We want to build our own inspection ROV. Our crews check jetties, dam gates, hulls and pipelines, and the vehicles we hire can't look up at a soffit or hold still against a sloping plate. So: a tethered electric underwater vehicle with a gripper, good for 500 m in the sea, sealed to IP68, that holds any attitude we ask for, upside down included. It should push at least 300 N ahead, to either side and up. Payload is 12 kg, counting instruments, tools and gripper. The gripper should take things up to 80 mm across and hold with 120 N at the tips at full depth.

It has to work with what we already have. Our tether brings 300 V DC, 3 kW and one single-mode fibre through a hybrid connector with an M20 x 1.5 thread, and ends in a 3/8 or 7/16 inch shackle that can pull with 1,500 N. The instruments are a colour camera (46 mm body), a cathodic potential probe (30 mm), an imaging sonar (96 mm, 2.4 kg) and a scanning sonar (100 mm, 3 kg). The first three must look 10 degrees up and 20 degrees down together while the vehicle stays level. It travels in a van rack 1,200 long, 900 wide and 850 high, hangs from one davit hook, and must stay under 90 kg ready to dive. Crews must be able to swap a thruster on deck.

We'll need about 20 a year. We have the usual workshop: welding, a router, lathes and mills, saws, printers, a press brake. Around us are firms for castings, laser cutting, moulding, circuit boards, forging, plating, extrusions and rubber.

# The design

## 5 MPa outside, and a rack to fit

At 500 m the sea presses with 1,025 x 9.81 x 500 = 5.0 MPa. Everything has to be strong enough for that, filled with oil, or flooded. I expect about 84 kg fully equipped. Twice that is 1,650 N, but the brief allows up to 90 kg, so the lifting eye is sized for 2 x 90 x 9.81 = 1,770 N. The tether pulls its anchor with 1,500 N, and each thruster mount takes 230 N, above the thrust I expect.

## Eight fixed thrusters, not six

Holding any attitude takes control of all six motions. Six thrusters could do it, three of them level. With no yaw, three level thrusters of 175 N, set 120 degrees apart, give only 1.5 x 175 = 263 N along their weaker axis, short of 300 N.

I use eight. Four stand on the deck, turned 32 degrees from the fore-and-aft line: 4 x 175 x cos 32 = 594 N ahead and 4 x 175 x sin 32 = 371 N sideways. Four more sit in wells through the top float, at 45 degrees on the diagonals: 495 N up, in reverse, plus roll and pitch.

Each motor takes 750 W and gives 1.4 N m at 3,400 rpm, which is 500 W at the propeller. The 175 N is hopeful: an ideal ducted propeller of this 107 mm size would give 205 N from that power. The sideways target needs 142 N from each, two of them in reverse, and the upward one 106 N, so those are the tank tests to pass. Four motors at full power take the tether's whole 3 kW, and eight could draw 6 kW, so the controller limits their sum. At 142 N each, four need about 2.2 kW.

## Weight and lift at the same point

Most ROVs put lift high and weight low, and right themselves. With the two centres only 20 mm apart, lying on its side would cost 84 x 9.81 x 0.02 = 16 N m all the time. I bring them together, within an estimated 3 mm, which costs 2.5 N m at most.

The floats are closed-cell PVC foam of 300 kg/m3, which crushes at 7 MPa, 1.4 times the working pressure. At 20 a year they are routed and painted, with bonded stainless inserts for screws. Twenty-five steel weights of 0.22 kg sit in bays in the top float, which hold 28.

Level with its fittings' seats, the top float would leave lift for only 10 kg of payload. So it rises 10 mm above them, and cover, beacon socket and sonar guard sit in recesses. That layer is 2.88 litres of foam and lifts 2.88 x (1.025 - 0.3) = 2.1 kg more.

## An open frame of tube

Plastic side plates are the usual choice. A solid side of 0.8 by 0.4 m would drag with about 50 N in a 0.5 m/s cross-current, a sixth of the sideways target, and would stand in the upper thrusters' flow. I weld the frame from 316 tube, 25 x 1.5, bent or notched. Each tube is vented for welding, then sealed with a pin, so the air inside offsets part of its weight; the sea puts 5 x 25 / (2 x 1.5) = 42 MPa in its wall.

The deck hangs on tabs with 11 mm holes for M6 screws and peelable shims, which take up 2 mm of welding error. Under the pedestals, alloy plates 4 thick spread the thrusters' loads over the foam. Aluminium beside stainless steel corrodes, so it is anodised, and two zinc blocks are screwed to tabs on the frame.

## Thrusters filled with oil

A dry motor would need a seal that holds 50 bar on a 10 mm shaft at 3,400 rpm. I fill the motor with oil and let a sprung piston in the nose pass on the sea's pressure. The spring's 41 to 62 N on a 32 mm bore keeps the oil 0.5 to 0.8 bar above the sea, before the O-ring's drag, and the seal is rated for 5 bar. The piston's 5 mm either way gives 4 ml.

Housings are turned from 6061. One deep-groove bearing, held both ways, takes the thrust; the other floats. The propellers come in two hands, 80 of each a year, so they are printed in PA12 rather than moulded.

## One dry pod with its ports in the middle

Power and control boards share a cylinder 130 across and 650 long under the top float. The tubes' 6 mm wall carries 5 x 130 / 12 = 54 MPa. Connectors in the end caps would have to be unplugged before every opening. I put all twenty in a central hub, so the caps carry none. The after one comes off once the tether connector is let down; the forward one carries only the depth sensor, on a loop of lead.

A bought converter makes an isolated 24 V supply for lamps, instruments and actuators. Each thruster has its own fuse.

## Camera, probe and sonar on one bar

The three instruments are carried by a hub that turns on a crossbar between the bow posts. The group weighs about 4 kg; even 100 mm off the axis it would ask for 3.9 N m in air. A 2.6 N m gearmotor through 20:40 teeth gives about 5 N m and 24 degrees a second. A blow on the probe could strip the gearhead, so the pinion sits between clutch plates set to slip at 4 N m, 8 at the hub. A pin in a slot stops the tilt at 11 degrees up and 26 down.

## A gripper that holds with the power off

The same sealed housing, with a faster gearmotor, drives an M8 screw in a bronze push rod, and links close two jaws. The thread's slope is 0.055, well below its friction, so it locks itself.

With 1.5 N m and a friction of 0.2 the rod pushes with about 1,440 N. At 500 m the sea takes 565 N of that on the 12 mm rod. The jaws are weakest when shut, where the rod acts at 17.6 mm against 97 at the tips: 875 x 17.6 / 97 = 159 N. Oil filling would win back the 565 N, but would put the motor's brushes in oil. If the thread runs freely, the current limit allows about 2,900 N; the matched angular contact bearings bear 7,000 N.

## Leads, assembly and service

The thrusters' and lamps' leads run from the hub to the frame's sides, and along its tubes under ties. The tilting group's leads have slack loops.

The frame is welded, then lowered onto the finished deck. Deck thrusters, pod, gripper and tilt unit follow, then the top float, its thrusters and the lamps. A thruster comes off with two hose clips and one plug; the upper ones lift out of their wells. The pod slides out astern once its plugs and straps are off and the tether connector is let down.

## Check against the brief

- **Depth and IP68:** to be tested. The foam crushes at only 1.4 times the pressure, so its creep must be worked out, and the lamp glasses bend with 1.2 x 5 x (25 / 8)² = 59 MPa.
- **Any attitude:** to be tested in the tank. The vehicle does not right itself if power fails; whether crews can recover it like that must be asked of the buyer.
- **300 N of push:** to be tested; 371 N in the weakest of the three directions if each thruster gives 175 N both ways, less what lamps and instruments take from the 3 kW.
- **Payload of 12 kg:** not shown yet; I estimate 10 + 2.1 = 12.1 kg, shared by instruments, gripper, trim and ballast. Tools take the place of ballast weights, and each set of tools must be trimmed in the water. The margin is thin, so the lift is to be measured in the tank, less what the foam loses at depth; if it falls short, the top float must grow. Heavy finds must be carried by thrust.
- **Gripper:** the tips open 104 mm, met. Grip is 159 N by calculation; it depends on thread friction and is to be tested. Drag of rod seal and pins, still to be worked out, may take 875 - 120 x 97 / 17.6 = 214 N of the push.
- **Tilt:** met, 11 up and 26 down for 10 and 20. The seats fit camera and probe; the sonars' screw holes must be checked against the buyer's.
- **Tether:** met. The connector carries 15 A for the 10 needed, and the lug takes either shackle. 1,500 N puts 75 MPa at its foot sideways, and 113 MPa in its plate upward; 316 yields at about 205 MPa.
- **Rack:** met, at 1,056 long with the jaws shut, about 780 wide over lamps and leads, and 736 high, for 1,200 x 900 x 850. The lamps stand up to 65 mm outside the frame and can be knocked, so they need guards, which aren't in the model yet.
- **Mass under 90 kg:** rated at 74 kg; I estimate 84 kg with all instruments, oil, paint, leads and ballast. To be weighed, also with tools in place of ballast.
- **One davit hook:** to be tested, with 1,770 N on the eye, twice the weight of the 90 kg allowed, and for how level the vehicle hangs.
- **Thruster swap:** to be tested. Two clips and a plug free each one, but the deck thrusters must then be worked out past gripper, imaging sonar and leads; that path must be drawn before release, and whatever blocks it moved.
- **20 a year:** not shown yet; nothing that we make has to be moulded, cast or forged, but the shop hours for 160 thrusters must be added up.

design.py (build123d, millimetres) builds the pieces and their assembly, and ends with product, the parts list, where each made piece names the folder of its shop programs. Its other words: bodies: what moves as one, the first standing still; joins: how the copies of a body hold; joints: a tree, each at 0 in the pose drawn; stops: copies that meet at the end of a range; loops: pins that close a linkage; couples: gears, screws, belts and cables; springs: their two ends; cables: drawn only; order: each copy with the way it comes from, and how far; show: about six seconds of the product at work; carries: the load of its use; yearly: how many are made in a year; spec: the ratings, loads, sizes and flows of such a product; drives: what moves each axis; tools: tool points with their payload; balances: it walks, flies, swims or balances. Part 1 of 5:

FILE: design.py
"""Inspection-class underwater vehicle with eight fixed thrusters, a tilting camera and a gripper. Bow toward -y, port toward +x."""

from functools import cache
from math import acos, atan2, cos, degrees, hypot, pi, radians, sin, sqrt, tan

from build123d import *


# ---------------------------------------------------------------- named sizes

# Threads
PITCH = {3: 0.5, 4: 0.7, 5: 0.8, 6: 1.0, 8: 1.25, 10: 1.5}
CLEAR = {3: 3.4, 4: 4.5, 5: 5.5, 6: 6.6, 8: 9.0}
PORT_D, PORT_PITCH = 11.11, 1.27  # 7/16-20 UNF, for micro bulkhead connectors
GLAND_D, GLAND_PITCH = 10, 1.0  # M10 x 1, for thruster boots, vent plug and depth sensor
GROOVE_W, GROOVE_DEPTH = 2.65, 1.6  # for O-rings of 2 mm cord
SLIP = 0.06  # comes off each spigot
LIP = 1.4  # a pressure seal's lip is so much narrower than its shaft
BEARING_BORE, BEARING_D, BEARING_W = 10, 26, 8  # 6000
JOURNAL_D, BEARING_SEAT, SLIDING_SEAT = BEARING_BORE + 0.01, BEARING_D - 0.01, BEARING_D + 0.01  # k6; K7 for a thruster's fixed bearing, H7 for its floating one
CIRCLIP_D, CIRCLIP_T, CIRCLIP_GROOVE = 27.2, 1.2, 1.3  # DIN 472 for a bore of 26
MOUTH_RELIEF = 1.5  # a sealing bore is so much wider at its screw holes, which the O-rings pass untouched
SHOULDER_D, RELIEF_D = 14, 16  # each touches one ring of the bearing only

# Frame
TUBE_D, TUBE_WALL, NOTCH_LAND = 25, 1.5, 6
VENT_D, VENT_PIN_L = 4, 8  # each tube breathes through one hole while it is welded; a pin is welded in last and seals it
HOOP_X, HOOP_Y, HOOP_R, BOW_ANGLE = 315, 394, 100, 15
DECK_Z, HOOP_TOP = 62, 480
LOWER_HOOP_Z, UPPER_HOOP_Z = DECK_Z + TUBE_D / 2, HOOP_TOP - TUBE_D / 2
POST_Y, RAIL_Z, STRINGER_X = 223, 374, 89
STRINGER_Y = HOOP_Y - STRINGER_X * tan(radians(BOW_ANGLE))
PLATE_T, BRACKET_T = 4, 6
BOSS_D, BOSS_L = 16, TUBE_D + PLATE_T + BRACKET_T
FLOAT_BOLT_Y, POD_BOLT_Y = 267, 170
BOSS_PLACES = [-FLOAT_BOLT_Y, -POD_BOLT_Y, POD_BOLT_Y, FLOAT_BOLT_Y]
TAB_Y, TAB_W, TAB_SCREW_Z = 226, 26, 38
TAB_HOLE, TAB_SHIM, TAB_WASHER_T = 11, 2, 3  # take up 2 either way of the welded frame's tolerance
DECK_TAB_SCREW, STEM_TAB_SCREW, STEM_TAB_W = (282, -10), (19, -359), 64
GUSSET_TOP, GUSSET_W, GUSSET_LEG, GUSSET_TIP = HOOP_TOP - 4, 36, 30, 12  # inside each corner of the upper hoop
TAPE_W, TAPE_T, TAPES = 12, 0.8, [(POST_Y, 254), (POST_Y, 291), (-POST_Y, 269)]  # bands round the starboard posts: y, z
EYE_Y, EYE_T, EYE_HALF, EYE_LEG, EYE_APEX, EYE_FOOT, EYE_FOOT_H = -58, 8, 52, 13, 648, 125, 16
ANCHOR_Y, ANCHOR_W, ANCHOR_T, SHACKLE_D, SHACKLE_UP, SHACKLE_R = 351, 38, 10, 14, 25, 15  # for a 3/8 or 7/16 shackle
TETHER_X, TETHER_D, TETHER_PITCH, TETHER_L, SPLICE_L = 45, 20, 1.5, 44, 80

# Floats
FLOAT_Z, FLOAT_TOP, FLOAT_OUT, FLOAT_EDGE_R = HOOP_TOP + BRACKET_T, 584, 3, 12
FLOAT_CROWN = 10  # the top float rises so far above FLOAT_TOP, where its fittings sit: 2.88 litres, which lift 2.1 kg
FLOAT_STERN, FLOAT_STERN_R, REBATE_W, REBATE_H = 306, 72, 9, 4
RECESS_DEPTH, CHANNEL_W, CHANNEL_Y, EYE_SLOT_W = 12, 140, 340, 14
WELL_X, WELL_Y, WELL_D, WELL_TILT = 133, 155, 132, 45
SLEEVE_D, SLEEVE_HEAD_D, SLEEVE_HEAD_T, SLEEVE_SINK = 14, 22, 3, 13
INSERT_D, INSERT_L, BOND = 12, 20, 0.2
TRIM_L, TRIM_H, TRIM_T, TRIM_R, TRIM_PITCH, TRIM_SINK, TRIM_GAP = 192, 46, 6, 5, 164, 4, 1.5
TONGUE_W, TIE_SLOT_W, TIE_SLOT_DEPTH = 96, 8, 12
UPPER_TRIM_Y, UPPER_TRIM_Z, LOWER_TRIM_Y, LOWER_TRIM_Z = 133, 530, 110, 36
WEIGHT_L, WEIGHT_H, WEIGHT_T, WEIGHT_R, WEIGHT_PITCH, WEIGHT_GAP = 130, 36, 6, 6, 50, 1  # ballast: 0.22 kg each, 0.19 in the sea
SIDE_BAY_DEPTH, STERN_BAY_DEPTH, STERN_BAY_R, SIDE_STUD_L, STERN_STUD_L, STUD_SUNK = 33, 82, 9, 50, 100, 18  # a side bay takes 4 weights, the stern bay 12
BALLAST = (4, 4, 4, 1, 12)  # weights at starboard bow, port bow, starboard quarter, port quarter and stern: 0.65 kg light in the sea, with gravity and buoyancy within 3 of each other
DECK_IN, DECK_EDGE_R, DECK_BOW = 3, 5, 386
RUNNER_T, RUNNER_W, RUNNER_L, RUNNER_X, RUNNER_PITCH = 10, 40, 520, 275, 160
KEEL_X, BELLY_Z, BELLY_R = 250, 22, 8
DECK_POCKETS, POCKET_DEPTH, POCKET_R = [(130, 252, 33, 93), (165, 252, -100, -38)], 15, 11
DECK_T, DECK_SLEEVE_D, BACKING_D, BACKING_ARM_W = DECK_Z - BELLY_Z, 18, 110, 60
BLOCK_Y, BLOCK_L, BLOCK_R, BLOCK_PITCH = -321, 102, 9, (48, 80)  # the gripper's footing
DECK_PLUGS, DECK_BOLT = [(-151, -304), (-96, 238), (-14, 220)], (226, -273)
SLAB_OUTLINE = [(-29, -272), (-29, -205), (-6, -205), (-6, -146), (-28, -146), (-28, -110), (-6, -110), (-6, -60), (-130, -60), (-163, -106), (-47, -272)]
SLAB_T, SLAB_R, SLAB_EDGE_R, SLAB_LIFT, SLAB_BOLTS = 25, 10, 4, 12, [(-52, -195), (-110, -110)]
SLAB_SINK, SLAB_SINK_D = 9, 20
ANODE_X, ANODE_Y, ANODE_SIZE, ANODE_SINK, ANODE_TAB_T = 182, 312, (58, 30, 32), 9, 8
BUMPER_SIZE, BUMPER_Z, BUMPER_SINK = (30, 38, 14), 41, 7

# Fittings on the top float
COVER_Y, COVER_D, COVER_T, COVER_PCD, COVER_HOLE, SPARE_WELL_D = -314, 108, 3, 92, 14, 64
SOCKET_Y, SOCKET_FLANGE_D, SOCKET_FLANGE_T, SOCKET_PCD, SOCKET_DRAIN = 197, 104, 6, 88, 20
SOCKET_D, SOCKET_BORE, SOCKET_H, SOCKET_SCREW_Z, SOCKET_WINDOW = 66, 52, 46, 24, (30, 13)
SONAR_X, SONAR_Y, SONAR_BODY_D, SONAR_BODY_L, SONAR_PCD, SONAR_WELL_D = 232, 37, 100, 80, 112, 104
SONAR_COLLAR_D, SONAR_COLLAR_H, SONAR_CAP_D, SONAR_H = 124, 24, 118, 106
GUARD_D, GUARD_T, GUARD_PCD, GUARD_ROD, GUARD_R, GUARD_H = 164, 3, 142, 8, 73, 145

# Thruster: z runs from the duct's back edge to the nose, +x toward its mount
DUCT_D, DUCT_BORE, DUCT_L, SPOKE_Z, SPOKE_D = 120, 110, 58, 51, 6.5
CAN_D, CAN_TAIL, CAN_END, CAN_NECK_D = 55, 42, 186, 44
SEAL_D, SEAL_W = 19, 7
TAIL_BEARING_Z, NOSE_BEARING_Z = 70, 152
STATOR_D, STATOR_BORE, STATOR_Z, STATOR_L, END_TURN = 46, 27, 90, 46, 8
CAN_THREAD, CAN_THREAD_Z, CAN_SEAT_D, CAN_SEAT_Z, CAN_GROOVE_Z = 50, 165, 51, 177, 180
CARRIER_Z, CARRIER_FLANGE_Z, CARRIER_BORE, WAVE_GAP, HOUSING_GAP = NOSE_BEARING_Z - 4, CAN_THREAD_Z - 3, 20, 1, 0.2
HOUSING_END, CHAMBER_D, CHAMBER_Z, WIRE_HOLE_R, WIRE_SLOT = 212, 42, CAN_THREAD_Z, 17.5, (10, 6)
FILL_Z, BLEED_Z, BLEED_ANGLE, OIL_SEAT, OIL_SEAT_D = 83, 194, 60, 26.5, 10  # the oil goes in through a check valve at the tail, and the air out under the nose
FILL_THREAD, BLEED_THREAD, SIGHT_W, SIGHT_DEPTH = 5, 4, 8, 4
NOSE_RING_T, NOSE_SPIGOT_Z, NOSE_GROOVE_Z, NOSE_SCREW_R, NOSE_SCREW_Z = 3, 204, 206, 24.25, 234.5
NOSE_DOME_Z, NOSE_DOME_R, NOSE_TIP_D, THRUSTER_L = 246, 16, 23, 270
NOSE_BORE, NOSE_FLOOR, SEA_HOLE_D, TIP_BORE, TIP_FLOOR = 32, 242, 9.5, 14, 264
PISTON_Z, PISTON_TOP, PISTON_GROOVE_Z, PISTON_TRAVEL, PISTON_ROD_D = 207, 218, 212, 5, 7
SPRING_D, SPRING_WIRE, SPRING_COILS, SPRING_FREE = 23, 1.8, 4.5, 48  # 41 to 62 N: with the O-ring's drag the oil stands 0.25 to 1 bar above the sea
BOOT_Z, BOOT_SEAT, BOOT_D, BOOT_L = 198, 25.5, 19, 70
BOOT_HEX, BOOT_THREAD, BOOT_SOCKET_L = 5, 13, 18
SHAFT_Z, DRIVE_PIN_Z, DRIVE_PIN_D, DRIVE_PIN_L = 15, 36, 3, 20
HUB_D, HUB_Z, HUB_L, PROP_D, PROP_PITCH, BLADES = 26, 10, 30, 107, 90, 5
BLADE_ROWS = [(10, 23, 10.5, 0), (15, 26, 8, 0), (22, 31, 6, 1), (34, 37, 4.4, 4), (45, 33, 3.2, 9), (55, 16, 2, 17)]  # radius, chord, thickness, sweep
DRIVER_D, DRIVER_LIFT, DRIVER_SCREW_R, DRIVER_NOTCH, BOARD_T = 41, 6, 16.5, 6, 1.6
DRIVER_INLET, DRIVER_HALL = (-10.4, 5.8), (-9.6, -10.4)
PHASE_NOTCH, PHASE_ANGLE, PHASE_PLUG_SIZE, PHASE_PLUG_AT = 4.4, -29, (10, 24, 7), (2, 0, 184)
MOUNT_Z, MOUNT_X, CLIP_SPAN, CLIP_W, CLIP_T, WELL_WORM = 130, 42, 48, 9, 0.5, 230
SADDLE_L, SADDLE_W, SADDLE_BACK, SADDLE_SCREW_X, SADDLE_PITCH = 72, 34, 33, 33, 20
STEM_L, STEM_W, STEM_R, FOOT_D, FOOT_T, FOOT_PITCH = 38, 20, 6, 62, 8, 42
LOWER_Z, LOWER_TOE, BOW_PEDESTAL, STERN_PEDESTAL = 166, 32, (185, -190), (178, 230)
PEDESTAL_H = LOWER_Z - MOUNT_X - DECK_Z
DUCT_SUNK, BRACKET_W, BRACKET_REACH, BRACKET_R = 32, 36, 27, BRACKET_T
DECK_BOOT_TURN, UPPER_BOOT_TURN = 30, 35

# Electronics pod: z runs along it from its middle, +x points down
POD_Z, POD_D, POD_BORE, POD_SEAT_D, POD_L = 420, 130, 118, 120, 650
POD_HUB_L, POD_HUB_BORE, POD_SPIGOT_L, POD_CAP_T, POD_CAP_FLOOR = 150, 88, 30, 10, -8
POD_TUBE_L = (POD_L - POD_HUB_L) / 2 - POD_CAP_T
POD_GROOVES, POD_SCREW_Z, POD_PILOT_L, PULLER_PCD = (15, 22), 7, 10.5, 104
PORT_ANGLES, PORT_FLAT, PORT_FLAT_L, PORT_PITCH_Z = (42, 84), 61, 142, 28  # single rows, so that fingers reach both sides of every sleeve
POD_SADDLE_T, POD_EAR_T, POD_EAR_X, STRAP_T, STRAP_W, STRAP_R = 20, 21, 102, 3, 25, 3
LINER_T, STRAP_BORE, EAR_SLEEVE_D, POD_KEY_DEPTH = 3, POD_D + 5, 12, 3  # the liner is squeezed by a sixth
POD_EAR_Z = FLOAT_Z - BOSS_L - POD_EAR_T - POD_Z
TRAY_T, TRAY_W, TRAY_L, TRAY_DROP, TRAY_FOOT, TRAY_FOOT_W, TRAY_SCREW = 3, 96, 172, 18, 34, 50, (15, 28)
BOARD_W, BOARD_L, BOARD_Y, BOARD_INSET, STANDOFF_D, STANDOFF_L = 90, 140, 84, 5, 4.2, 10
MODULE_SIZE, MODULE_PITCH, MODULE_Y = (58, 61, 13), (48.3, 50.8), 84  # half brick
SOCKET_HEX, BULKHEAD_L, PLUG_L = 7, 21, 58
# The boards' sockets, from each board's middle; -y is toward the hub
POWER_SOCKETS = {**{f"thruster {k + 1}": (30 * (-1) ** k, -50 + 22 * (k // 2)) for k in range(8)}, "tether": (0, -60), "converter in": (-24, 55), "converter out": (1, 62.5), "link": (20.5, 62.5),
                 "bus": (25, 41)}
CONTROL_SOCKETS = {**{f"lamp {k + 1}": (-27 + 18 * k, -60) for k in range(4)}, "camera": (-37, -34), "probe": (-37, -16), "imager": (-37, 2), "sonar": (-37, 20),
                   "tilt": (37, -32), "gripper": (37, 0), "depth": (-37, 47), "leak": (37, 30), "multiplexer": (-18, 61), "link": (4, 61), "bus": (21.3, 64)}

# Sealed actuator of tilt and gripper: z runs from the gearmotor's face toward the output
ACT_D, ACT_BORE, ACT_BACK, ACT_FLOOR = 50, 42, -96, -88
MOTOR_D, MOTOR_L, MOTOR_PILOT, MOTOR_PCD, MOTOR_SHAFT, MOTOR_FLAT = 36, 78, 22, 28, 8, 3.5
ACT_FLANGE_Z, ACT_FLANGE_T, ACT_MOUNT_L, ACT_MOUNT_BORE = 34, 4, 56, 20
ACT_GROOVES, ACT_SCREWS, ACT_PILOT_L, MOTOR_SCREW_Z = (18, 51), (28, 44), 8.5, 24.5
COUPLING_D, COUPLING_Z, COUPLING_END, GRUB_D, GRUB_Z, GRUB_FLAT_L, TAIL_Z = 18, 5, 50, 5, (12, 44), 10, 34
LOCKNUT_D, LOCKNUT_T, LOCKNUT_PITCH = 18, 4, 0.75  # KM 0
ACT_COLLAR_Z = ACT_MOUNT_L + 2 * BEARING_W
ACT_FLOOR_RELIEF, ACT_BEARING_ROOM = 0.3, 0.15  # head and barrel seat on the mount's flange alone, clear of its nose and of the bearings' outer rings

# Camera tilt: x along the bar, -y where the camera looks
BAR_Y, BAR_Z, BAR_END, TILT = -250, 316, 313, 14
TILT_RANGE = [-25, 12]  # 11 up and 26 down from level, short of where the probe would meet the upper hoop and the imaging sonar the gripper
STOP_R, STOP_ANGLE, STOP_D, STOP_L, STOP_SEAT_DEPTH, STOP_SLOT_DEPTH = 20, 75, 10, 50, 29, 6  # a pin in the wheel, which runs in a slot of the cradle and bears 22 N m
STOP_SEAT_D = STOP_D - 0.1  # tight in the acetal
LUG_W, LUG_Z, LUG_H, LUG_PITCH, LUG_SLOT, LUG_Y, BAR_FOOT_T = 34, 292, 30, 15, 8.5, BAR_Y - 2.5, 6
STUB_HEAD_L, STUB_L, STUB_PLAY, BAR_FLOOD_D = 10, 35, 1, 18  # the bar floods and drains through both ends
TILT_HEAD_L, TILT_SHAFT_D, TILT_SHAFT_L, TILT_SEAL_D = 83, 12, 119, 22
TILT_LAND_BORE, TILT_LAND_T, TILT_COLLAR_L = TILT_SHAFT_D + 0.2, 1.5, 2  # the land backs the seal up to its lip against the sea, and the shaft's collar ends short of it
TILT_HUB_X, TILT_HUB_W, TILT_HUB_UP, TILT_HUB_DOWN = (-125, -32), 52, 18, 22
BUSH_D, BUSH_L, BUSH_BORE, BUSH_FLANGE_T, TILT_HUB_BORE, END_PLAY = 29, 12, TUBE_D + 0.3, 2.5, 26, 0.3
COLLAR_D, COLLAR_L = 42, 12
GEAR_MODULE, PINION_TEETH, WHEEL_TEETH, BACKLASH, GEAR_W = 1.5, 20, 40, 0.1, 14
WHEEL_Z, WHEEL_BODY_D, WHEEL_SCREW_R = 21, 54, 20.5
CLUTCH_BORE, CLUTCH_D, CLUTCH_T, CLUTCH_FLAT = 10, 26, 3, 3.5
DISC_D, DISC_T, DISC_FREE, DISC_FITTED = 20, 1.1, 1.55, 1.3  # DIN 2093 A 20, which then presses with 1050 N
GEAR_CENTRES = GEAR_MODULE * (PINION_TEETH + WHEEL_TEETH) / 2
TILT_MOTOR_X = TILT_HUB_X[1] + WHEEL_Z + GEAR_W + 4 + TILT_HEAD_L
CRADLE_X, CRADLE_W, CRADLE_H, CRADLE_EAR, CRADLE_REACH, CRADLE_SEAT = 30, 22, 40, 21, 6.5, 16
CAMERA_X, CAMERA_PLATE_W, CAMERA_PLATE_T, CAMERA_PLATE_Y, CAMERA_SCREWS = -85, 74, 6, (-176, 27), (26, 36)
CAMERA_D, CAMERA_Y, CAMERA_L, CAMERA_CLIP_Y, PROBE_CLIP_Y = 46, -116, 76, -157, -168
SEAT_Y, SEAT_W, SEAT_H, SEAT_T, SEAT_WEB, SEAT_PITCH, SEAT_SCREW_Y, PROBE_SEAT_SIZE = -149, 52, 16, 26, 3, 42, -143, (22, 8, 50)
PROBE_D, PROBE_Y, PROBE_L = 30, -99, 124
CAMERA_UP = TILT_HUB_UP + CAMERA_PLATE_T + SEAT_WEB + CAMERA_D / 2
PROBE_UP = CAMERA_UP + CAMERA_D / 2 + SEAT_WEB + PROBE_D / 2
IMAGER_X, IMAGER_UP, IMAGER_D, IMAGER_BACK, IMAGER_NECK, IMAGER_HEAD = -50, -72, 96, 95, 64, 117
IMAGER_HEAD_D, IMAGER_HEAD_H, IMAGER_PITCH, IMAGER_SINK = 108, 66, 36, 6.5

# Gripper: z as in the actuator, +y up
GRIP_Y, GRIP_Z, CLAMP_Y = -333, 121, (-286, -335)
CLAMP_W, CLAMP_T, CLAMP_CAP_H, CLAMP_GAP, CLAMP_PITCH, CLAMP_SEAT_Z, CLAMP_FOOT_PITCH = 68, 20, 31, 2, 59, 16, 30
BARREL_D, BARREL_STEP, BARREL_L, FLANGE_D, FLANGE_T, FLANGE_PCD = 42, 62, 133, 56, 11, 48
FLANGE_SCREWS = [side + off for side in range(0, 360, 90) for off in (-12, 12)]
BAND_Z, BAND_W, BAND_LOCK = 51, 10, (22, 11, 34)  # the clamp round the barrel; its lock's block is long and high, its bolt long
ROD_D, ROD_Z, ROD_SEAL_D, ROD_SEAL_W, LEAD_D, LEAD_END = 12, 82, 24, 6, 8, 124  # the sea pushes the rod in with 565 N at 500 m
ROD_HEAD_D, ROD_HEAD_Z = 19.5, 141
BUTTON_D, BUTTON_H, BUTTON_SINK, BUTTON_SEAT, BUTTON_Z, BUTTON_ANGLE = 20, 14, 4, 18, 102, -45  # the gripper's own anode, under the barrel to port
HEAD_FLANGE_T, HEAD_W, HEAD_H, HEAD_NOSE, FORK_Z, PIVOT_Z = 7, 26, 38, 7, 197, 222
PIN_D, PIVOT_D, LUG_PIN_D, ROD_PIN_D = 8, 8, 10, 12  # a stall, 2900 N on the rod at most, bends none of them beyond 160 MPa
LINK_L, LINK_W, LINK_EYE_D, LINK_T, LINK_GAP = 44, 10, 13, 3, 0.3
JAW_T, JAW_HUB_R, JAW_L, JAW_OPEN, JAW_LUG, JAW_LUG_R = 20, 11, 97, 33, (33, -2), 8
JAW_HOLES, JAW_HOLE_D, JAW_LAP, JAW_LAP_D = [(23, 20), (24, 42), (22, 64)], 5, 0.1, 30
LINK_Z = (HEAD_H / 2 + LINK_GAP, HEAD_H / 2 + LINK_T + 2 * LINK_GAP)
PIN_END = LINK_Z[1] + LINK_T + LINK_GAP


def lug_at(opening):
    """The port jaw's lug: sideways and ahead of the pivot."""
    a = radians(opening)
    return JAW_LUG[0] * cos(a) + JAW_LUG[1] * sin(a), JAW_LUG[1] * cos(a) - JAW_LUG[0] * sin(a)


def rod_pin_at(opening):
    side, ahead = lug_at(opening)
    return PIVOT_Z + ahead - sqrt(LINK_L**2 - side**2)


ROD_PIN_Z = rod_pin_at(JAW_OPEN)
STROKE = rod_pin_at(0) - ROD_PIN_Z

# Lamp: z points along the beam, from the bezel's face
BEZEL_D, BEZEL_L, LAMP_RING_T, LAMP_THREAD = 74, 18, 6, 66
LAMP_NECK_D, LAMP_L, LAMP_CLIP_Z, LAMP_AHEAD = 48, 108, -95, 25
GLASS_D, GLASS_T, GLASS_Z, LED_BOARD_D, LED_FLOOR, LED_SCREW_R = 56, 8, -6, 48, -20, 19.5
LAMP_BORE, LAMP_FLOOR, GASKET_T, PAD_T = 14, 15 - LAMP_L, 1, 0.5
GLASS_SEAT_Z = GLASS_Z - GLASS_T - 0.88 * GASKET_T
LAMP_BRACKET_T, LAMP_LEG_W, LAMP_CLIP_UP = 4, 20, 32
HOOD_D, HOOD_AHEAD, HOOD_BACK = 86, 8, -72
LAMP_AIMS = [(-1, 134, 0), (1, 156, 15), (-1, 408, 13), (1, 414, 22)]  # side, height, toe-in

# ---------------------------------------------------------------- sketches and features that many pieces share

UP = (Align.CENTER, Align.CENTER, Align.MIN)
DOWN = (Align.CENTER, Align.CENTER, Align.MAX)
C03, C05, C1 = ("chamfer", 0.3), ("chamfer", 0.5), ("chamfer", 1)
SIDES = (-1, 1)
HALF_SECTION = Plane(Rot(0, 0, 210) * Plane.XZ.location)  # clear of every cross hole
CORNERS = [(sx, sy) for sy in SIDES for sx in SIDES]


def R(radius):
    return ("fillet", radius)


def outline(*points, on=Plane.XY):
    """A polygon; a third item of a point chamfers or rounds that corner."""
    with BuildSketch(on) as shape:
        Polygon(*[p[:2] for p in points], align=None)
        for x, y, (kind, size) in (p for p in points if len(p) > 2):
            corner = shape.vertices().sort_by_distance((x, y, 0))[0]
            chamfer(corner, size) if kind == "chamfer" else fillet(corner, size)
    return shape.sketch


def profile(*points):
    """The half section of a turned piece, from (diameter, z) points."""
    return outline(*[(d / 2, *rest) for d, *rest in points], on=HALF_SECTION)


def groove(d, z, way=1):
    """An O-ring's groove in a spigot of diameter d, from z on."""
    root, far = d + SLIP - 2 * GROOVE_DEPTH, z + way * GROOVE_W
    return [(d, z), (root, z), (root, far), (d, far)]


def radial(r, z, angles):
    """Places round the z axis that look outward."""
    return [Rot(0, 0, a) * Pos(r, 0, z) * Rot(0, 90, 0) for a in angles]


def circle_of(pcd, z, angles):
    return [Rot(0, 0, a) * Pos(pcd / 2, 0, z) for a in angles]


def bored(d, depth):
    Cylinder(d / 2, depth, align=DOWN, mode=Mode.SUBTRACT)


def drilled(d, depth):
    """A blind hole that ends in the drill's point."""
    point = d / 2 / tan(radians(59))
    bored(d, depth)
    with Locations((0, 0, -depth)):
        Cone(0, d / 2, point, align=DOWN, mode=Mode.SUBTRACT)


def tapped(d, depth):
    """A blind thread with room for the tap under it."""
    drilled(round(d - PITCH[d], 1), depth + 2 * PITCH[d])
    bored(d, depth)


def countersunk(d, depth):
    """The seat of an ISO 10642 screw."""
    head = round(2.24 * d + 0.05, 1)
    with Locations((0, 0, 0.5)):
        bored(CLEAR[d], depth + 0.5)
        Cone(1, head / 2 + 0.5, head / 2 - 0.5, align=DOWN, mode=Mode.SUBTRACT)


def belt(circles, grow):
    """The outline that a band takes round (x, y, radius) circles, given anticlockwise."""
    ways = []
    for (x0, y0, r0), (x1, y1, r1) in zip(circles, circles[1:] + circles[:1]):
        ways.append(atan2(y1 - y0, x1 - x0) - acos((r0 - r1) / hypot(x1 - x0, y1 - y0)))
    with BuildSketch() as shape:
        with BuildLine():
            for k, (x, y, r) in enumerate(circles):
                x1, y1, r1 = circles[(k + 1) % len(circles)]
                arc = CenterArc((x, y), r + grow, degrees(ways[k - 1]), degrees(ways[k] - ways[k - 1]) % 360)
                Line(arc @ 1, (x1 + (r1 + grow) * cos(ways[k]), y1 + (r1 + grow) * sin(ways[k])))
        make_face()
    return shape.sketch


def hoop_corners(out=0):
    """Corners of the hoop's plan, grown by out: starboard bow, stem, port bow."""
    slope, stem = tan(radians(BOW_ANGLE)), HOOP_Y + out / cos(radians(BOW_ANGLE))
    x = HOOP_X + out
    return [(-x, slope * x - stem), (0, -stem), (x, slope * x - stem)]


# ---------------------------------------------------------------- frame

HOOP_VENT, TUBE_VENT = Pos(TUBE_D / 2 - HOOP_X, -POST_Y / 2) * Rot(0, 90, 0), Pos(0, -TUBE_D / 2) * Rot(90, 0, 0)


def make_hoop_half():
    with BuildPart() as hoop:
        with BuildLine() as path:
            FilletPolyline((-HOOP_X, 0), *hoop_corners(), (HOOP_X, 0), radius=HOOP_R)
        with BuildSketch(Plane.XZ):
            with Locations((-HOOP_X, 0)):
                Circle(TUBE_D / 2)
                Circle(TUBE_D / 2 - TUBE_WALL, mode=Mode.SUBTRACT)
        sweep(path=path.wire())
        with Locations(HOOP_VENT):
            bored(VENT_D, TUBE_D / 2)
    return hoop.part


def notched_tube(span, slant=0, bosses=()):
    """A tube along x between two others, whose axes stand span apart and lean together by slant."""
    with BuildPart() as tube:
        with BuildSketch(Plane.YZ):
            Circle(TUBE_D / 2)
            Circle(TUBE_D / 2 - TUBE_WALL, mode=Mode.SUBTRACT)
        extrude(amount=span / 2, both=True)
        for end in SIDES:
            with Locations(Pos(end * span / 2, 0) * Rot(0, -end * slant, 0)):
                Cylinder(TUBE_D / 2, 3 * TUBE_D, mode=Mode.SUBTRACT)
                Box(2 * NOTCH_LAND, 2 * TUBE_D, 3 * TUBE_D, mode=Mode.SUBTRACT)
        with Locations(TUBE_VENT):
            bored(VENT_D, TUBE_D / 2)
        for x in bosses:
            with Locations(Pos(x, 0) * Rot(90, 0, 0)):
                Cylinder(BOSS_D / 2, 2 * TUBE_D, mode=Mode.SUBTRACT)
    return tube.part


def make_post():
    return notched_tube(UPPER_HOOP_Z - LOWER_HOOP_Z)


def make_side_rail():
    return notched_tube(2 * POST_Y)


def make_stern_bar():
    return notched_tube(2 * HOOP_X)


def make_stringer():
    return notched_tube(2 * STRINGER_Y, BOW_ANGLE, BOSS_PLACES)


def make_cross_tube():
    return notched_tube(HOOP_X - STRINGER_X)


def make_boss():
    d = BOSS_D - 0.1
    with BuildPart() as boss:
        revolve(profile((8, 0), (d, 0, C05), (d, BOSS_L, C05), (8, BOSS_L)), Axis.Z)
    return boss.part


def make_side_tab():
    with BuildPart() as tab:
        foot, half = TAB_SCREW_Z - DECK_Z - TAB_W / 2, TAB_W / 2
        extrude(outline((-half, 0), (-half, foot, R(12)), (half, foot, R(12)), (half, 0)), PLATE_T)
        with Locations((0, TAB_SCREW_Z - DECK_Z, PLATE_T)):
            bored(TAB_HOLE, PLATE_T)
    return tab.part


def hoop_tab(from_axis, half, thick, hole):
    """Lies on the deck, and reaches along +x to the lower hoop, whose axis is so far from its hole."""
    reach = from_axis - sqrt((TUBE_D / 2) ** 2 - (TUBE_D / 2 - thick) ** 2)
    with BuildPart() as tab:
        extrude(outline((reach, -half), (reach, half), (-TAB_W / 2, half, R(12)), (-TAB_W / 2, -half, R(12))), thick)
        with Locations((0, 0, thick)):
            bored(hole, thick)
    return tab.part


def make_deck_tab():
    return hoop_tab(HOOP_X - DECK_TAB_SCREW[0], TAB_W / 2, PLATE_T, TAB_HOLE)


STEM_TAB_HOLES = [Pos(side * STEM_TAB_SCREW[0], STEM_TAB_SCREW[1]) for side in SIDES]


def make_stem_tab():  # ties the gripper's footing to the lower hoop
    """Lies on the deck, in the vehicle's plan."""
    inset, half, back = sqrt((TUBE_D / 2) ** 2 - (TUBE_D / 2 - PLATE_T) ** 2), STEM_TAB_W / 2, CLAMP_Y[1] - CLAMP_T / 2 - TAB_SHIM
    stem = hoop_corners(-inset)[1][1]
    side = stem + half * tan(radians(BOW_ANGLE))
    with BuildPart() as tab:
        extrude(outline((-half, side), (0, stem, R(HOOP_R - inset)), (half, side), (half, back, R(6)), (-half, back, R(6))), PLATE_T)
        with Locations(*spread(STEM_TAB_HOLES, Pos(0, 0, PLATE_T))):
            bored(TAB_HOLE, PLATE_T)
    return tab.part


def make_anode_tab():  # joins the zinc to the frame, and so to all that is earthed
    a = radians(BOW_ANGLE)
    return hoop_tab((HOOP_Y - ANODE_Y) * cos(a) - ANODE_X * sin(a), ANODE_SIZE[0] / 2 - 4, ANODE_TAB_T, 6)


def make_bar_lug():
    half, foot, top = LUG_W / 2, -10, LUG_H - 10
    with BuildPart() as lug:
        extrude(outline((half, foot), (half, top), (-half, top, R(3)), (-half, foot, R(3))), PLATE_T)
        with BuildSketch(), GridLocations(LUG_PITCH, 0, 2, 1):
            SlotOverall(LUG_SLOT, CLEAR[5])
        extrude(amount=PLATE_T, mode=Mode.SUBTRACT)
    return lug.part


def make_lifting_eye():
    rise = EYE_APEX - FLOAT_TOP
    inner = EYE_HALF - EYE_LEG * hypot(EYE_HALF, rise) / rise
    foot = HOOP_TOP + EYE_FOOT_H
    with BuildPart() as eye:
        side = [(EYE_FOOT, HOOP_TOP), (EYE_FOOT, foot, R(6)), (EYE_HALF, foot), (EYE_HALF, FLOAT_TOP, R(10))]
        extrude(outline(*side, (0, EYE_APEX, R(18)), *[(-x, *rest) for x, *rest in reversed(side)]), EYE_T)
        window = [(inner, foot + 20, R(10)), (inner, FLOAT_TOP, R(6))]
        extrude(outline(*window, (0, FLOAT_TOP + rise * inner / EYE_HALF, R(6)), *[(-x, *rest) for x, *rest in reversed(window)]), EYE_T, mode=Mode.SUBTRACT)
        with Locations((0, POD_Z, EYE_T)):  # arch over the pod
            bored(POD_D + 6, EYE_T)
    return eye.part


def make_anchor_plate():
    with BuildPart() as plate:
        with BuildSketch():
            RectangleRounded(2 * STRINGER_X + 16, ANCHOR_W, 6)
            with Locations((TETHER_X, 0)):  # for the tether connector's M20 x 1.5
                Circle(TETHER_D / 2 + 0.25, mode=Mode.SUBTRACT)
        extrude(amount=ANCHOR_T)
    return plate.part


def make_anchor_lug():
    """Stands fore and aft on the anchor plate, and holds the tether's shackle clear above the hoop."""
    with BuildPart() as lug:
        with BuildSketch():
            with Locations((0, SHACKLE_UP)):
                Circle(SHACKLE_R)
            Rectangle(2 * SHACKLE_R, SHACKLE_UP, align=(Align.CENTER, Align.MIN))
            with Locations((0, SHACKLE_UP)):
                Circle(SHACKLE_D / 2, mode=Mode.SUBTRACT)
        extrude(amount=ANCHOR_T)
    return lug.part


CORNER_HALF = (90 - BOW_ANGLE) / 2
CORNER_CENTRE = (HOOP_X - HOOP_R, -hoop_corners()[2][1] - HOOP_R * tan(radians(CORNER_HALF)))


def make_corner_gusset():
    """Round the centre of the hoop's bend, +x outward. It carries a thruster's bracket along the whole bend and into both straights: 230 N stress the hoop's wall with about 40 MPa."""
    r = HOOP_R - sqrt((TUBE_D / 2) ** 2 - (GUSSET_TOP - BRACKET_T - UPPER_HOOP_Z) ** 2)
    end, tip = [Vector(out, GUSSET_LEG).rotate(Axis.Z, CORNER_HALF) for out in (r, r - GUSSET_TIP)]
    side = [(end.X, end.Y), (tip.X, tip.Y, R(3)), (r - GUSSET_W, GUSSET_LEG, R(20))]
    with BuildPart() as gusset:
        extrude(outline((r / cos(radians(CORNER_HALF)), 0, R(r)), *side, *[(x, -y, *rest) for x, y, *rest in reversed(side)]), BRACKET_T)
    return gusset.part


BRACKET_KNEE = (FLOAT_TOP - GUSSET_TOP + MOUNT_X * sin(radians(WELL_TILT))) / cos(radians(WELL_TILT)) - DUCT_SUNK
BRACKET_ARM = BRACKET_KNEE - MOUNT_Z + STEM_L / 2 + 2
BRACKET_HOLES = [Rot(0, 90 - WELL_TILT, 0) * Pos(MOUNT_Z - BRACKET_KNEE + end * SADDLE_PITCH / 2, 0, BRACKET_T) for end in SIDES]


def make_thruster_bracket():
    """Lies on a corner gusset, +x outward; its arm rises into the well."""
    rise = 90 - WELL_TILT
    arm = Vector(-cos(radians(rise)), sin(radians(rise)))
    face = Vector(arm.Y, -arm.X) * BRACKET_T
    inner_knee = (BRACKET_T * tan(radians(rise / 2)), BRACKET_T, R(BRACKET_R))
    tip, back = arm * BRACKET_ARM, arm * BRACKET_ARM + face
    with BuildPart() as bracket:
        side = outline((0, 0, R(BRACKET_R + BRACKET_T)), (BRACKET_REACH, 0), (BRACKET_REACH, BRACKET_T), inner_knee, (back.X, back.Y), (tip.X, tip.Y), on=Plane.XZ)
        extrude(side, BRACKET_W / 2, both=True)
        with Locations(*BRACKET_HOLES):
            bored(5, BRACKET_T)
    return bracket.part


# ---------------------------------------------------------------- floats and what is screwed to them

QUARTERS, THIRDS, BETWEEN = (0, 90, 180, 270), (0, 120, 240), (60, 180, 300)


def facing(at, x_dir, z_dir):
    return Plane(origin=at, x_dir=x_dir, z_dir=z_dir).location


def on_side(side, x, y, z):
    """A place on a side wall that looks outboard, with its own y upward."""
    return facing((side * x, y, z), (0, side, 0), (side, 0, 0))


def well(sx, sy):
    """At a well's mouth: z runs down the thruster's axis, x toward its bracket."""
    out, s, c = Vector(sx, sy, 0).normalized(), sin(radians(WELL_TILT)), cos(radians(WELL_TILT))
    return facing((sx * WELL_X, sy * WELL_Y, FLOAT_TOP), out * c + Vector(0, 0, s), out * s - Vector(0, 0, c))


def lower_mount(sx, sy):
    """On a lower thruster's axis above its pedestal: z toward the nose, x down."""
    x, y = BOW_PEDESTAL if sy < 0 else STERN_PEDESTAL
    return facing((sx * x, y, LOWER_Z), (0, 0, -1), (sx * sy * sin(radians(LOWER_TOE)), -cos(radians(LOWER_TOE)), 0))


def spread(places, *offsets):
    """Every offset at every place."""
    return [place * offset for place in places for offset in offsets]


PEDESTALS = [lower_mount(*c) * facing((LOWER_Z - DECK_Z, 0, 0), (0, 0, 1), (-1, 0, 0)) for c in CORNERS]
UPPER_TRIMS = [on_side(sx, HOOP_X + FLOAT_OUT - TRIM_SINK, sy * UPPER_TRIM_Y, UPPER_TRIM_Z) for sx, sy in CORNERS]
LOWER_TRIMS = [on_side(sx, HOOP_X - DECK_IN, sy * LOWER_TRIM_Y, LOWER_TRIM_Z) for sx, sy in CORNERS]
TRIM_HOLES = [Pos(end * TRIM_PITCH / 2, 0) for end in SIDES]
RUNNERS = [Pos(side * RUNNER_X, 0, RUNNER_T) * Rot(0, 180, 0) for side in SIDES]
RUNNER_HOLES = [Pos(0, k * RUNNER_PITCH) for k in (-1, 0, 1)]
ANODES = [Pos(side * ANODE_X, ANODE_Y, DECK_Z) * Rot(0, 0, -side * BOW_ANGLE) for side in SIDES]
COVER, SOCKET, GUARD = Pos(0, COVER_Y, FLOAT_TOP), Pos(0, SOCKET_Y, FLOAT_TOP), Pos(SONAR_X, SONAR_Y, FLOAT_TOP)
BUMPER = facing((0, -DECK_BOW, BUMPER_Z), (1, 0, 0), (0, -1, 0))
FLOAT_BOLTS = [Pos(sx * STRINGER_X, sy * FLOAT_BOLT_Y) for sx, sy in CORNERS]
BLOCK = Pos(0, BLOCK_Y, BELLY_Z)
FOOT_HOLES = [Pos(0, side * FOOT_PITCH / 2) for side in SIDES]
PEDESTAL_SEATS = spread(PEDESTALS, *FOOT_HOLES)
CLAMP_SEATS = [Pos(side * CLAMP_FOOT_PITCH / 2, y, DECK_Z) for y in CLAMP_Y for side in SIDES]
STEM_TAB_SEATS = spread(STEM_TAB_HOLES, Pos(0, 0, DECK_Z))
BLOCK_SEATS = [BLOCK * Pos(sx * BLOCK_PITCH[0] / 2, sy * BLOCK_PITCH[1] / 2) * Rot(180, 0, 0) for sx, sy in CORNERS]
BACKING_SEATS = BLOCK_SEATS + spread(PEDESTAL_SEATS, Pos(0, 0, -DECK_T) * Rot(180, 0, 0))

# The floors of the ballast bays: one behind each upper trim plate, and one in the stern. They lie high, as weight on the deck would part the centres of gravity and buoyancy
SIDE_BAYS = spread(UPPER_TRIMS, Pos(0, 0, -SIDE_BAY_DEPTH))
STERN_BAY = facing((0, FLOAT_STERN - STERN_BAY_DEPTH, UPPER_TRIM_Z), (-1, 0, 0), (0, 1, 0))
STERN_BAY_H = UPPER_TRIM_Z + WEIGHT_H / 2 + WEIGHT_GAP - FLOAT_Z
WEIGHT_HOLES = [Pos(end * WEIGHT_PITCH / 2, 0) for end in SIDES]

# The mouths of the bonded inserts, by what is screwed to them
TOP_SEATS = {
    "cover": spread([COVER], *circle_of(COVER_PCD, 0, QUARTERS)),
    "socket": spread([SOCKET], *circle_of(SOCKET_PCD, 0, QUARTERS)),
    "guard": spread([GUARD], *circle_of(GUARD_PCD, 0, QUARTERS)),
    "trim": spread(UPPER_TRIMS, *TRIM_HOLES),
    "side bay": spread(SIDE_BAYS, *WEIGHT_HOLES),
    "stern bay": spread([STERN_BAY], *WEIGHT_HOLES),
}
DECK_SEATS = {
    "slab": [Pos(-side * x, y, DECK_Z) for side in SIDES for x, y in SLAB_BOLTS],
    "deck tab": [Pos(side * DECK_TAB_SCREW[0], DECK_TAB_SCREW[1], DECK_Z) for side in SIDES],
    "plug": [Pos(x, y, DECK_Z) for x, y in DECK_PLUGS],
    "bolt": [Pos(*DECK_BOLT, DECK_Z)],
    "runner": spread(RUNNERS, *RUNNER_HOLES),
    "side tab": [on_side(side, HOOP_X - DECK_IN, y, TAB_SCREW_Z) for y in (-TAB_Y, 0, TAB_Y) for side in SIDES],
    "trim": spread(LOWER_TRIMS, *TRIM_HOLES),
    "bumper": [BUMPER],
}


def top_float_plan(inset=0):
    out, stern, round_stern = FLOAT_OUT - inset, FLOAT_STERN - inset, R(FLOAT_STERN_R - inset)
    return outline(*[(*p, R(HOOP_R + out)) for p in hoop_corners(out)], (HOOP_X + out, stern, round_stern), (-HOOP_X - out, stern, round_stern))


RECESSES = [(0, CHANNEL_W, 2 * CHANNEL_Y), (EYE_Y, 2 * EYE_FOOT + 24, 26)]  # for the pod and the eye's feet: y, width, length
TIE_SLOTS = [(sx * (HOOP_X + FLOAT_OUT), sy * (TONGUE_W + TIE_SLOT_W) / 2) for sx, sy in CORNERS]


def trim_recess(end):
    """Round a trim plate and down through the float's lower edge; end is the way, in its x, that leads from the tongue between two recesses."""
    half, top, foot, corner = TRIM_L / 2 + TRIM_GAP, TRIM_H / 2 + TRIM_GAP, FLOAT_Z - UPPER_TRIM_Z - 10, R(TRIM_R + TRIM_GAP)
    tongue = TONGUE_W / 2 - UPPER_TRIM_Y
    return outline(*[(end * x, *rest) for x, *rest in ((half, foot), (half, top, corner), (-half, top, corner), (-half, -top, corner), (tongue, -top, R(4)), (tongue, foot))])


def weight_plan(gap=0):
    with BuildSketch() as plan:
        RectangleRounded(WEIGHT_L + 2 * gap, WEIGHT_H + 2 * gap, WEIGHT_R + gap)
    return plan.sketch


def stern_bay_plan():
    """Open below, and through the stern."""
    half, floor, beyond, corner = WEIGHT_L / 2 + STERN_BAY_R, STERN_BAY.position.Y, FLOAT_STERN + 2 * STERN_BAY_R, R(STERN_BAY_R)
    return outline((-half, floor, corner), (half, floor, corner), (half, beyond, corner), (-half, beyond, corner))


def make_top_float():
    crest = FLOAT_TOP + FLOAT_CROWN
    thick = crest - FLOAT_Z
    with BuildPart() as top:
        extrude(Plane.XY.offset(FLOAT_Z + REBATE_H) * top_float_plan(), thick - REBATE_H)
        fillet(top.edges().group_by(Axis.Z)[-1], FLOAT_EDGE_R)
        extrude(Plane.XY.offset(FLOAT_Z) * top_float_plan(REBATE_W), REBATE_H)
        with BuildSketch(Plane.XY.offset(FLOAT_Z)):
            for y, width, length in RECESSES:
                with Locations((0, y)):
                    RectangleRounded(width, length, POCKET_R)
        extrude(amount=RECESS_DEPTH, mode=Mode.SUBTRACT)
        with Locations(*[well(*c) for c in CORNERS]):
            Cylinder(WELL_D / 2, 5 * thick, mode=Mode.SUBTRACT)
        with BuildSketch(Plane.XY.offset(crest)):
            with Locations((0, EYE_Y)):
                SlotOverall(2 * EYE_HALF + EYE_SLOT_W, EYE_SLOT_W)
            with Locations((0, COVER_Y)):
                Circle(SPARE_WELL_D / 2)
            with Locations((SONAR_X, SONAR_Y)):
                Circle(SONAR_WELL_D / 2)
        extrude(amount=-thick, mode=Mode.SUBTRACT)
        with BuildSketch(Plane.XY.offset(crest)):  # recesses for the fittings; the sonar guard's is open outboard
            for y, d in ((COVER_Y, COVER_D), (SOCKET_Y, SOCKET_FLANGE_D)):
                with Locations((0, y)):
                    Circle(d / 2 + 2)
            with Locations((SONAR_X - GUARD_D / 2 - 2, SONAR_Y)):
                RectangleRounded(2 * GUARD_D, GUARD_D + 4, POCKET_R, align=(Align.MIN, Align.CENTER))
        extrude(amount=-FLOAT_CROWN, mode=Mode.SUBTRACT)
        with Locations(*spread(FLOAT_BOLTS, Pos(0, 0, crest))):
            bored(SLEEVE_HEAD_D + 2, SLEEVE_SINK + FLOAT_CROWN)
            bored(SLEEVE_D + 0.5, thick)
        for (sx, sy), place in zip(CORNERS, UPPER_TRIMS):
            extrude(place * trim_recess(sx * sy), TRIM_SINK, dir=(sx, 0, 0), mode=Mode.SUBTRACT)
            extrude(place * weight_plan(WEIGHT_GAP), SIDE_BAY_DEPTH, dir=(-sx, 0, 0), mode=Mode.SUBTRACT)
        extrude(Plane.XY.offset(FLOAT_Z) * stern_bay_plan(), STERN_BAY_H, mode=Mode.SUBTRACT)
        with BuildSketch(Plane.XY.offset(FLOAT_Z)):
            with Locations(*TIE_SLOTS):
                SlotOverall(2 * TIE_SLOT_DEPTH, TIE_SLOT_W)
        extrude(amount=RECESS_DEPTH, mode=Mode.SUBTRACT)
        with Locations(*sum(TOP_SEATS.values(), [])):
            drilled(INSERT_D, INSERT_L + 2)
    return top.part


def bottom_float_plan():
    bow, bend = hoop_corners(-DECK_IN), R(HOOP_R - DECK_IN)
    flat = (-bow[1][1] - DECK_BOW) / tan(radians(BOW_ANGLE))
    return outline((*bow[0], bend), (-flat, -DECK_BOW), (flat, -DECK_BOW), (*bow[2], bend), *[(x, -y, bend) for x, y in reversed(bow)])


def block_plan(play=0):
    with BuildSketch() as plan:
        RectangleRounded(CLAMP_W + play, BLOCK_L + play, BLOCK_R + play / 2)
    return plan.sketch


def deck_pockets():
    with BuildSketch(Plane.XY.offset(DECK_Z)) as pockets:
        for x0, x1, y0, y1 in DECK_POCKETS:
            with Locations(*[(side * (x0 + x1) / 2, (y0 + y1) / 2) for side in SIDES]):
                RectangleRounded(x1 - x0, y1 - y0, POCKET_R)
    return pockets.sketch

def make_bottom_float():
    with BuildPart() as deck:
        extrude(Plane.XY.offset(RUNNER_T) * bottom_float_plan(), DECK_Z - RUNNER_T)
        fillet(deck.edges().group_by(Axis.Z)[-1], DECK_EDGE_R)
        belly = outline((-KEEL_X, 0), (KEEL_X, 0), (KEEL_X, BELLY_Z, R(BELLY_R)), (-KEEL_X, BELLY_Z, R(BELLY_R)), on=Plane.XZ)
        extrude(belly, HOOP_Y, both=True, mode=Mode.SUBTRACT)
        extrude(deck_pockets(), -POCKET_DEPTH, mode=Mode.SUBTRACT)
        extrude(BLOCK * block_plan(BOND), DECK_T, mode=Mode.SUBTRACT)
        with Locations(*PEDESTAL_SEATS):
            bored(DECK_SLEEVE_D, DECK_T)
        with Locations(*sum(DECK_SEATS.values(), [])):
            drilled(INSERT_D, INSERT_L + 2)
    return deck.part


def make_gripper_block():
    """Bonded through the deck. Both gripper clamps and the frame's stem tab are screwed onto it, and the bow plate under it."""
    with BuildPart() as block:
        extrude(BLOCK * block_plan(), DECK_T)
        with Locations(*CLAMP_SEATS, *STEM_TAB_SEATS):
            tapped(6, 15.5)
        with Locations(*BLOCK_SEATS):
            tapped(6, 13.5)
        with Locations(BUMPER):  # the end of the bumper's insert
            drilled(INSERT_D, INSERT_L + 2)
    return block.part


def make_deck_sleeve():  # joins a pedestal to its backing plate, so that no screw pulls on the foam
    d = DECK_SLEEVE_D - BOND
    with BuildPart() as sleeve:
        revolve(profile((0, -DECK_T), (d, -DECK_T, C05), (d, 0, C05), (0, 0)), Axis.Z)
        with Locations(Pos(0, 0, 0), Pos(0, 0, -DECK_T) * Rot(180, 0, 0)):
            tapped(6, 13.5)
    return sleeve.part


def make_backing_disc():  # under a stern pedestal
    with BuildPart() as disc:
        Cylinder(BACKING_D / 2, PLATE_T, align=UP)
        with Locations(*spread(FOOT_HOLES, Pos(0, 0, PLATE_T))):
            bored(CLEAR[6], PLATE_T)
    return disc.part


def make_bow_plate():
    """Backs the gripper's block and both bow pedestals, and ties them together; in the vehicle's plan."""
    x, y = BOW_PEDESTAL
    with BuildPart() as plate:
        with BuildSketch():
            with Locations((0, BLOCK_Y)):
                Circle(BACKING_D / 2 + PLATE_T)
            with Locations((-x, y), (x, y)):
                Circle(BACKING_D / 2)
            for side in SIDES:
                with Locations((side * x / 2, (y + BLOCK_Y) / 2)):
                    Rectangle(hypot(x, y - BLOCK_Y), BACKING_ARM_W, rotation=degrees(atan2(y - BLOCK_Y, side * x)))
            with Locations(*[(seat.position.X, seat.position.Y) for seat in BACKING_SEATS if seat.position.Y < 0]):
                Circle(CLEAR[6] / 2, mode=Mode.SUBTRACT)
        extrude(amount=PLATE_T)
    return plate.part


def make_ballast_weight():
    with BuildPart() as weight:
        extrude(weight_plan(), WEIGHT_T)
        with Locations(*spread(WEIGHT_HOLES, Pos(0, 0, WEIGHT_T))):
            bored(CLEAR[6], WEIGHT_T)
    return weight.part


def make_trim_slab():
    with BuildPart() as slab:
        extrude(outline(*[(x, y, R(SLAB_R)) for x, y in SLAB_OUTLINE]), SLAB_T)
        fillet(slab.edges().group_by(Axis.Z)[-1], SLAB_EDGE_R)
        with Locations(*[(x, y, SLAB_T) for x, y in SLAB_BOLTS]):
            bored(SLAB_SINK_D, SLAB_SINK)
            bored(7, SLAB_T)
    return slab.part


def make_port_slab():  # lifts the side that carries the scanning sonar
    with BuildPart() as slab:
        add(mirror(make_trim_slab(), Plane.YZ, mode=Mode.PRIVATE))
    return slab.part


def make_slab_spacer():
    with BuildPart() as spacer:
        revolve(profile((CLEAR[6], 0), (30, 0, C05), (30, SLAB_LIFT, C05), (CLEAR[6], SLAB_LIFT)), Axis.Z)
    return spacer.part


def make_insert():
    d = INSERT_D - BOND
    with BuildPart() as insert:
        keys = [p for z in (-14, -8) for p in ((d, z), (d - 2, z), (d - 2, z + 2), (d, z + 2))]
        revolve(profile((6, 0), (6, -INSERT_L), (d, -INSERT_L, C05), *keys, (d, 0, C03)), Axis.Z)
    return insert.part


SLEEVE_L = FLOAT_TOP - SLEEVE_SINK - FLOAT_Z


def make_float_sleeve():
    with BuildPart() as sleeve:
        head = SLEEVE_L + SLEEVE_HEAD_T
        revolve(profile((CLEAR[8], 0), (SLEEVE_D, 0, C1), (SLEEVE_D, SLEEVE_L), (SLEEVE_HEAD_D, SLEEVE_L), (SLEEVE_HEAD_D, head, C05), (CLEAR[8], head)), Axis.Z)
    return sleeve.part


def make_trim_plate():
    with BuildPart() as plate:
        with BuildSketch():
            RectangleRounded(TRIM_L, TRIM_H, TRIM_R)
        extrude(amount=TRIM_T)
        with Locations(*spread(TRIM_HOLES, Pos(0, 0, TRIM_T))):
            countersunk(6, TRIM_T)
    return plate.part


def make_trim_blank():  # stands in for a trim plate where no weight is wanted
    return make_trim_plate()


def make_runner():
    with BuildPart() as runner:
        with BuildSketch():
            RectangleRounded(RUNNER_W, RUNNER_L, 15)
        extrude(amount=RUNNER_T)
        with Locations(*spread(RUNNER_HOLES, Pos(0, 0, RUNNER_T))):
            countersunk(6, RUNNER_T)
    return runner.part


def make_bumper():
    w, h, t = BUMPER_SIZE
    with BuildPart() as bumper:
        with BuildSketch():
            RectangleRounded(w, h, 3)
        extrude(amount=t)
        with Locations((0, 0, t)):
            bored(13, BUMPER_SINK)
            bored(CLEAR[6], t)
    return bumper.part


def make_cover():
    with BuildPart() as cover:
        Cylinder(COVER_D / 2, COVER_T, align=UP)
        with Locations((0, 0, COVER_T)):
            bored(COVER_HOLE, COVER_T)
        with Locations(*circle_of(COVER_PCD, COVER_T, QUARTERS)):
            bored(CLEAR[6], COVER_T)
    return cover.part


SOCKET_SCREW = radial(SOCKET_D / 2, SOCKET_SCREW_Z, [135])[0]
WINDOW = on_side(-1, SOCKET_D / 2, 0, SOCKET_SCREW_Z - 3)


def make_beacon_socket():
    t = SOCKET_FLANGE_T
    with BuildPart() as socket:
        revolve(profile((SOCKET_DRAIN, 0), (SOCKET_FLANGE_D, 0), (SOCKET_FLANGE_D, t, C1), (SOCKET_D, t), (SOCKET_D, SOCKET_H, C1), (SOCKET_BORE, SOCKET_H, C1), (SOCKET_BORE, t), (SOCKET_DRAIN, t)), Axis.Z)
        with Locations(*circle_of(SOCKET_PCD, t, QUARTERS)):
            bored(CLEAR[6], t)
        with Locations(SOCKET_SCREW):
            bored(6, 10)
        with BuildSketch(WINDOW):
            RectangleRounded(*SOCKET_WINDOW, 4.5)
        extrude(amount=-15, mode=Mode.SUBTRACT)
    return socket.part


def make_guard_ring():
    with BuildPart() as ring:
        Cylinder(GUARD_D / 2, GUARD_T, align=UP)
        with Locations((0, 0, GUARD_T)):
            bored(SONAR_COLLAR_D + 2, GUARD_T)
        with Locations(*circle_of(GUARD_PCD, GUARD_T, QUARTERS)):
            bored(CLEAR[6], GUARD_T)
    return ring.part


SONAR_SCREWS = spread(circle_of(SONAR_PCD, 0, BETWEEN), Rot(180, 0, 0))


def make_sonar_flange():
    with BuildPart() as ring:
        Cylinder(GUARD_D / 2, PLATE_T, align=UP)
        with Locations((0, 0, PLATE_T)):
            bored(SONAR_BODY_D + 1, PLATE_T)
        with Locations(*circle_of(GUARD_PCD, PLATE_T, QUARTERS)):
            bored(CLEAR[6], PLATE_T)
        with Locations(*SONAR_SCREWS):
            countersunk(4, PLATE_T)
    return ring.part


GUARD_LEG = GUARD_H - GUARD_R - GUARD_ROD / 2
GUARD_LEG_ARC = degrees(acos(GUARD_ROD / 2 / GUARD_R))


def guard_rod(arc, second_leg):
    with BuildPart() as rod:
        with BuildLine(Plane.XZ) as path:
            Line((GUARD_R, 0), (GUARD_R, GUARD_LEG))
            CenterArc((0, GUARD_LEG), GUARD_R, 0, arc)
            if second_leg:
                Line((-GUARD_R, GUARD_LEG), (-GUARD_R, 0))
        with BuildSketch():
            with Locations((GUARD_R, 0)):
                Circle(GUARD_ROD / 2)
        sweep(path=path.wire())
    return rod.part


def make_guard_hoop():
    return guard_rod(180, True)


def make_guard_leg():
    return guard_rod(GUARD_LEG_ARC, False)


# ---------------------------------------------------------------- thruster


FILL_PORT, BLEED_PORT = radial(OIL_SEAT, FILL_Z, [0])[0], radial(OIL_SEAT, BLEED_Z, [BLEED_ANGLE])[0]


def oil_port(place, thread):
    with Locations(place * Pos(0, 0, CAN_D / 2 - OIL_SEAT)):
        bored(OIL_SEAT_D, CAN_D / 2 - OIL_SEAT)
        bored(thread, 9)


def make_motor_can():
    bearing_end, floor = TAIL_BEARING_Z + BEARING_W, TAIL_BEARING_Z - WAVE_GAP
    outside = [(34, CAN_TAIL), (CAN_NECK_D, SPOKE_Z - 5), (CAN_NECK_D, SPOKE_Z + 5), (CAN_D, SPOKE_Z + 17), (CAN_D, CAN_END, C05)]
    inside = [
        (CAN_SEAT_D, CAN_END, C05), (CAN_SEAT_D, CAN_SEAT_Z), (CAN_THREAD, CAN_SEAT_Z), (CAN_THREAD, CARRIER_FLANGE_Z),
        (STATOR_D, CARRIER_FLANGE_Z, C03), (STATOR_D, STATOR_Z), (STATOR_D - 3, STATOR_Z), (STATOR_D - 3, bearing_end),
        (SLIDING_SEAT, bearing_end, C05), (SLIDING_SEAT, floor), (RELIEF_D, floor),
        (RELIEF_D, CAN_TAIL + SEAL_W), (SEAL_D, CAN_TAIL + SEAL_W), (SEAL_D, CAN_TAIL, C05)]
    with BuildPart() as can:
        revolve(profile(*outside, *inside), Axis.Z)
        with Locations(*radial(CAN_NECK_D / 2, SPOKE_Z, QUARTERS)):
            tapped(4, 8.5)
        oil_port(FILL_PORT, FILL_THREAD)
    return can.part


DRIVER_SCREWS, WIRE_HOLES = circle_of(2 * DRIVER_SCREW_R, 0, (90, 270)), circle_of(2 * WIRE_HOLE_R, CHAMBER_Z, (0, 180))


def make_bearing_carrier():
    """Holds the fixed bearing between a shoulder and a circlip. It slides into the can without turning, and the driver housing clamps its flange."""
    pilot, flange, floor, clip = STATOR_D - SLIP, CAN_THREAD - 1.4, NOSE_BEARING_Z + BEARING_W, NOSE_BEARING_Z - CIRCLIP_GROOVE
    outside = [(pilot, CARRIER_Z, C05), (pilot, CARRIER_FLANGE_Z), (flange, CARRIER_FLANGE_Z), (flange, CHAMBER_Z, C03)]
    seat = [(BEARING_SEAT, floor), (BEARING_SEAT, NOSE_BEARING_Z), (CIRCLIP_D, NOSE_BEARING_Z), (CIRCLIP_D, clip), (BEARING_SEAT, clip), (BEARING_SEAT, CARRIER_Z, C05)]
    with BuildPart() as carrier:
        revolve(profile(*outside, (CARRIER_BORE, CHAMBER_Z), (CARRIER_BORE, floor), *seat), Axis.Z)
        with Locations(*spread(DRIVER_SCREWS, Pos(0, 0, CHAMBER_Z))):
            tapped(3, 6)
        with BuildSketch(*WIRE_HOLES):  # for the phases, the Hall sensors' plug and the oil
            SlotOverall(*WIRE_SLOT, rotation=90)
        extrude(amount=CARRIER_Z - CHAMBER_Z, mode=Mode.SUBTRACT)
    return carrier.part


def make_driver_housing():
    seat, relief, shoulder = CAN_SEAT_D - SLIP, CAN_THREAD - 2, CAN_END + HOUSING_GAP
    outside = [
        (CAN_THREAD, CAN_THREAD_Z, C05), (CAN_THREAD, CAN_SEAT_Z - 2.5), (relief, CAN_SEAT_Z - 2.5), (relief, CAN_SEAT_Z + 0.5), (seat, CAN_SEAT_Z + 0.5),
        *groove(seat, CAN_GROOVE_Z), (seat, shoulder), (CAN_D, shoulder, C05), (CAN_D, HOUSING_END, C03)]
    with BuildPart() as housing:
        revolve(profile(*outside, (CHAMBER_D, HOUSING_END, C05), (CHAMBER_D, CAN_THREAD_Z, C03)), Axis.Z)
        with Locations(*radial(CAN_D / 2, BOOT_Z, [0])):
            bored(BOOT_D + 1, CAN_D / 2 - BOOT_SEAT)
            bored(GLAND_D, 10)
        oil_port(BLEED_PORT, BLEED_THREAD)
        with Locations(*circle_of(2 * NOSE_SCREW_R, HOUSING_END, BETWEEN)):
            tapped(3, 9)
    return housing.part
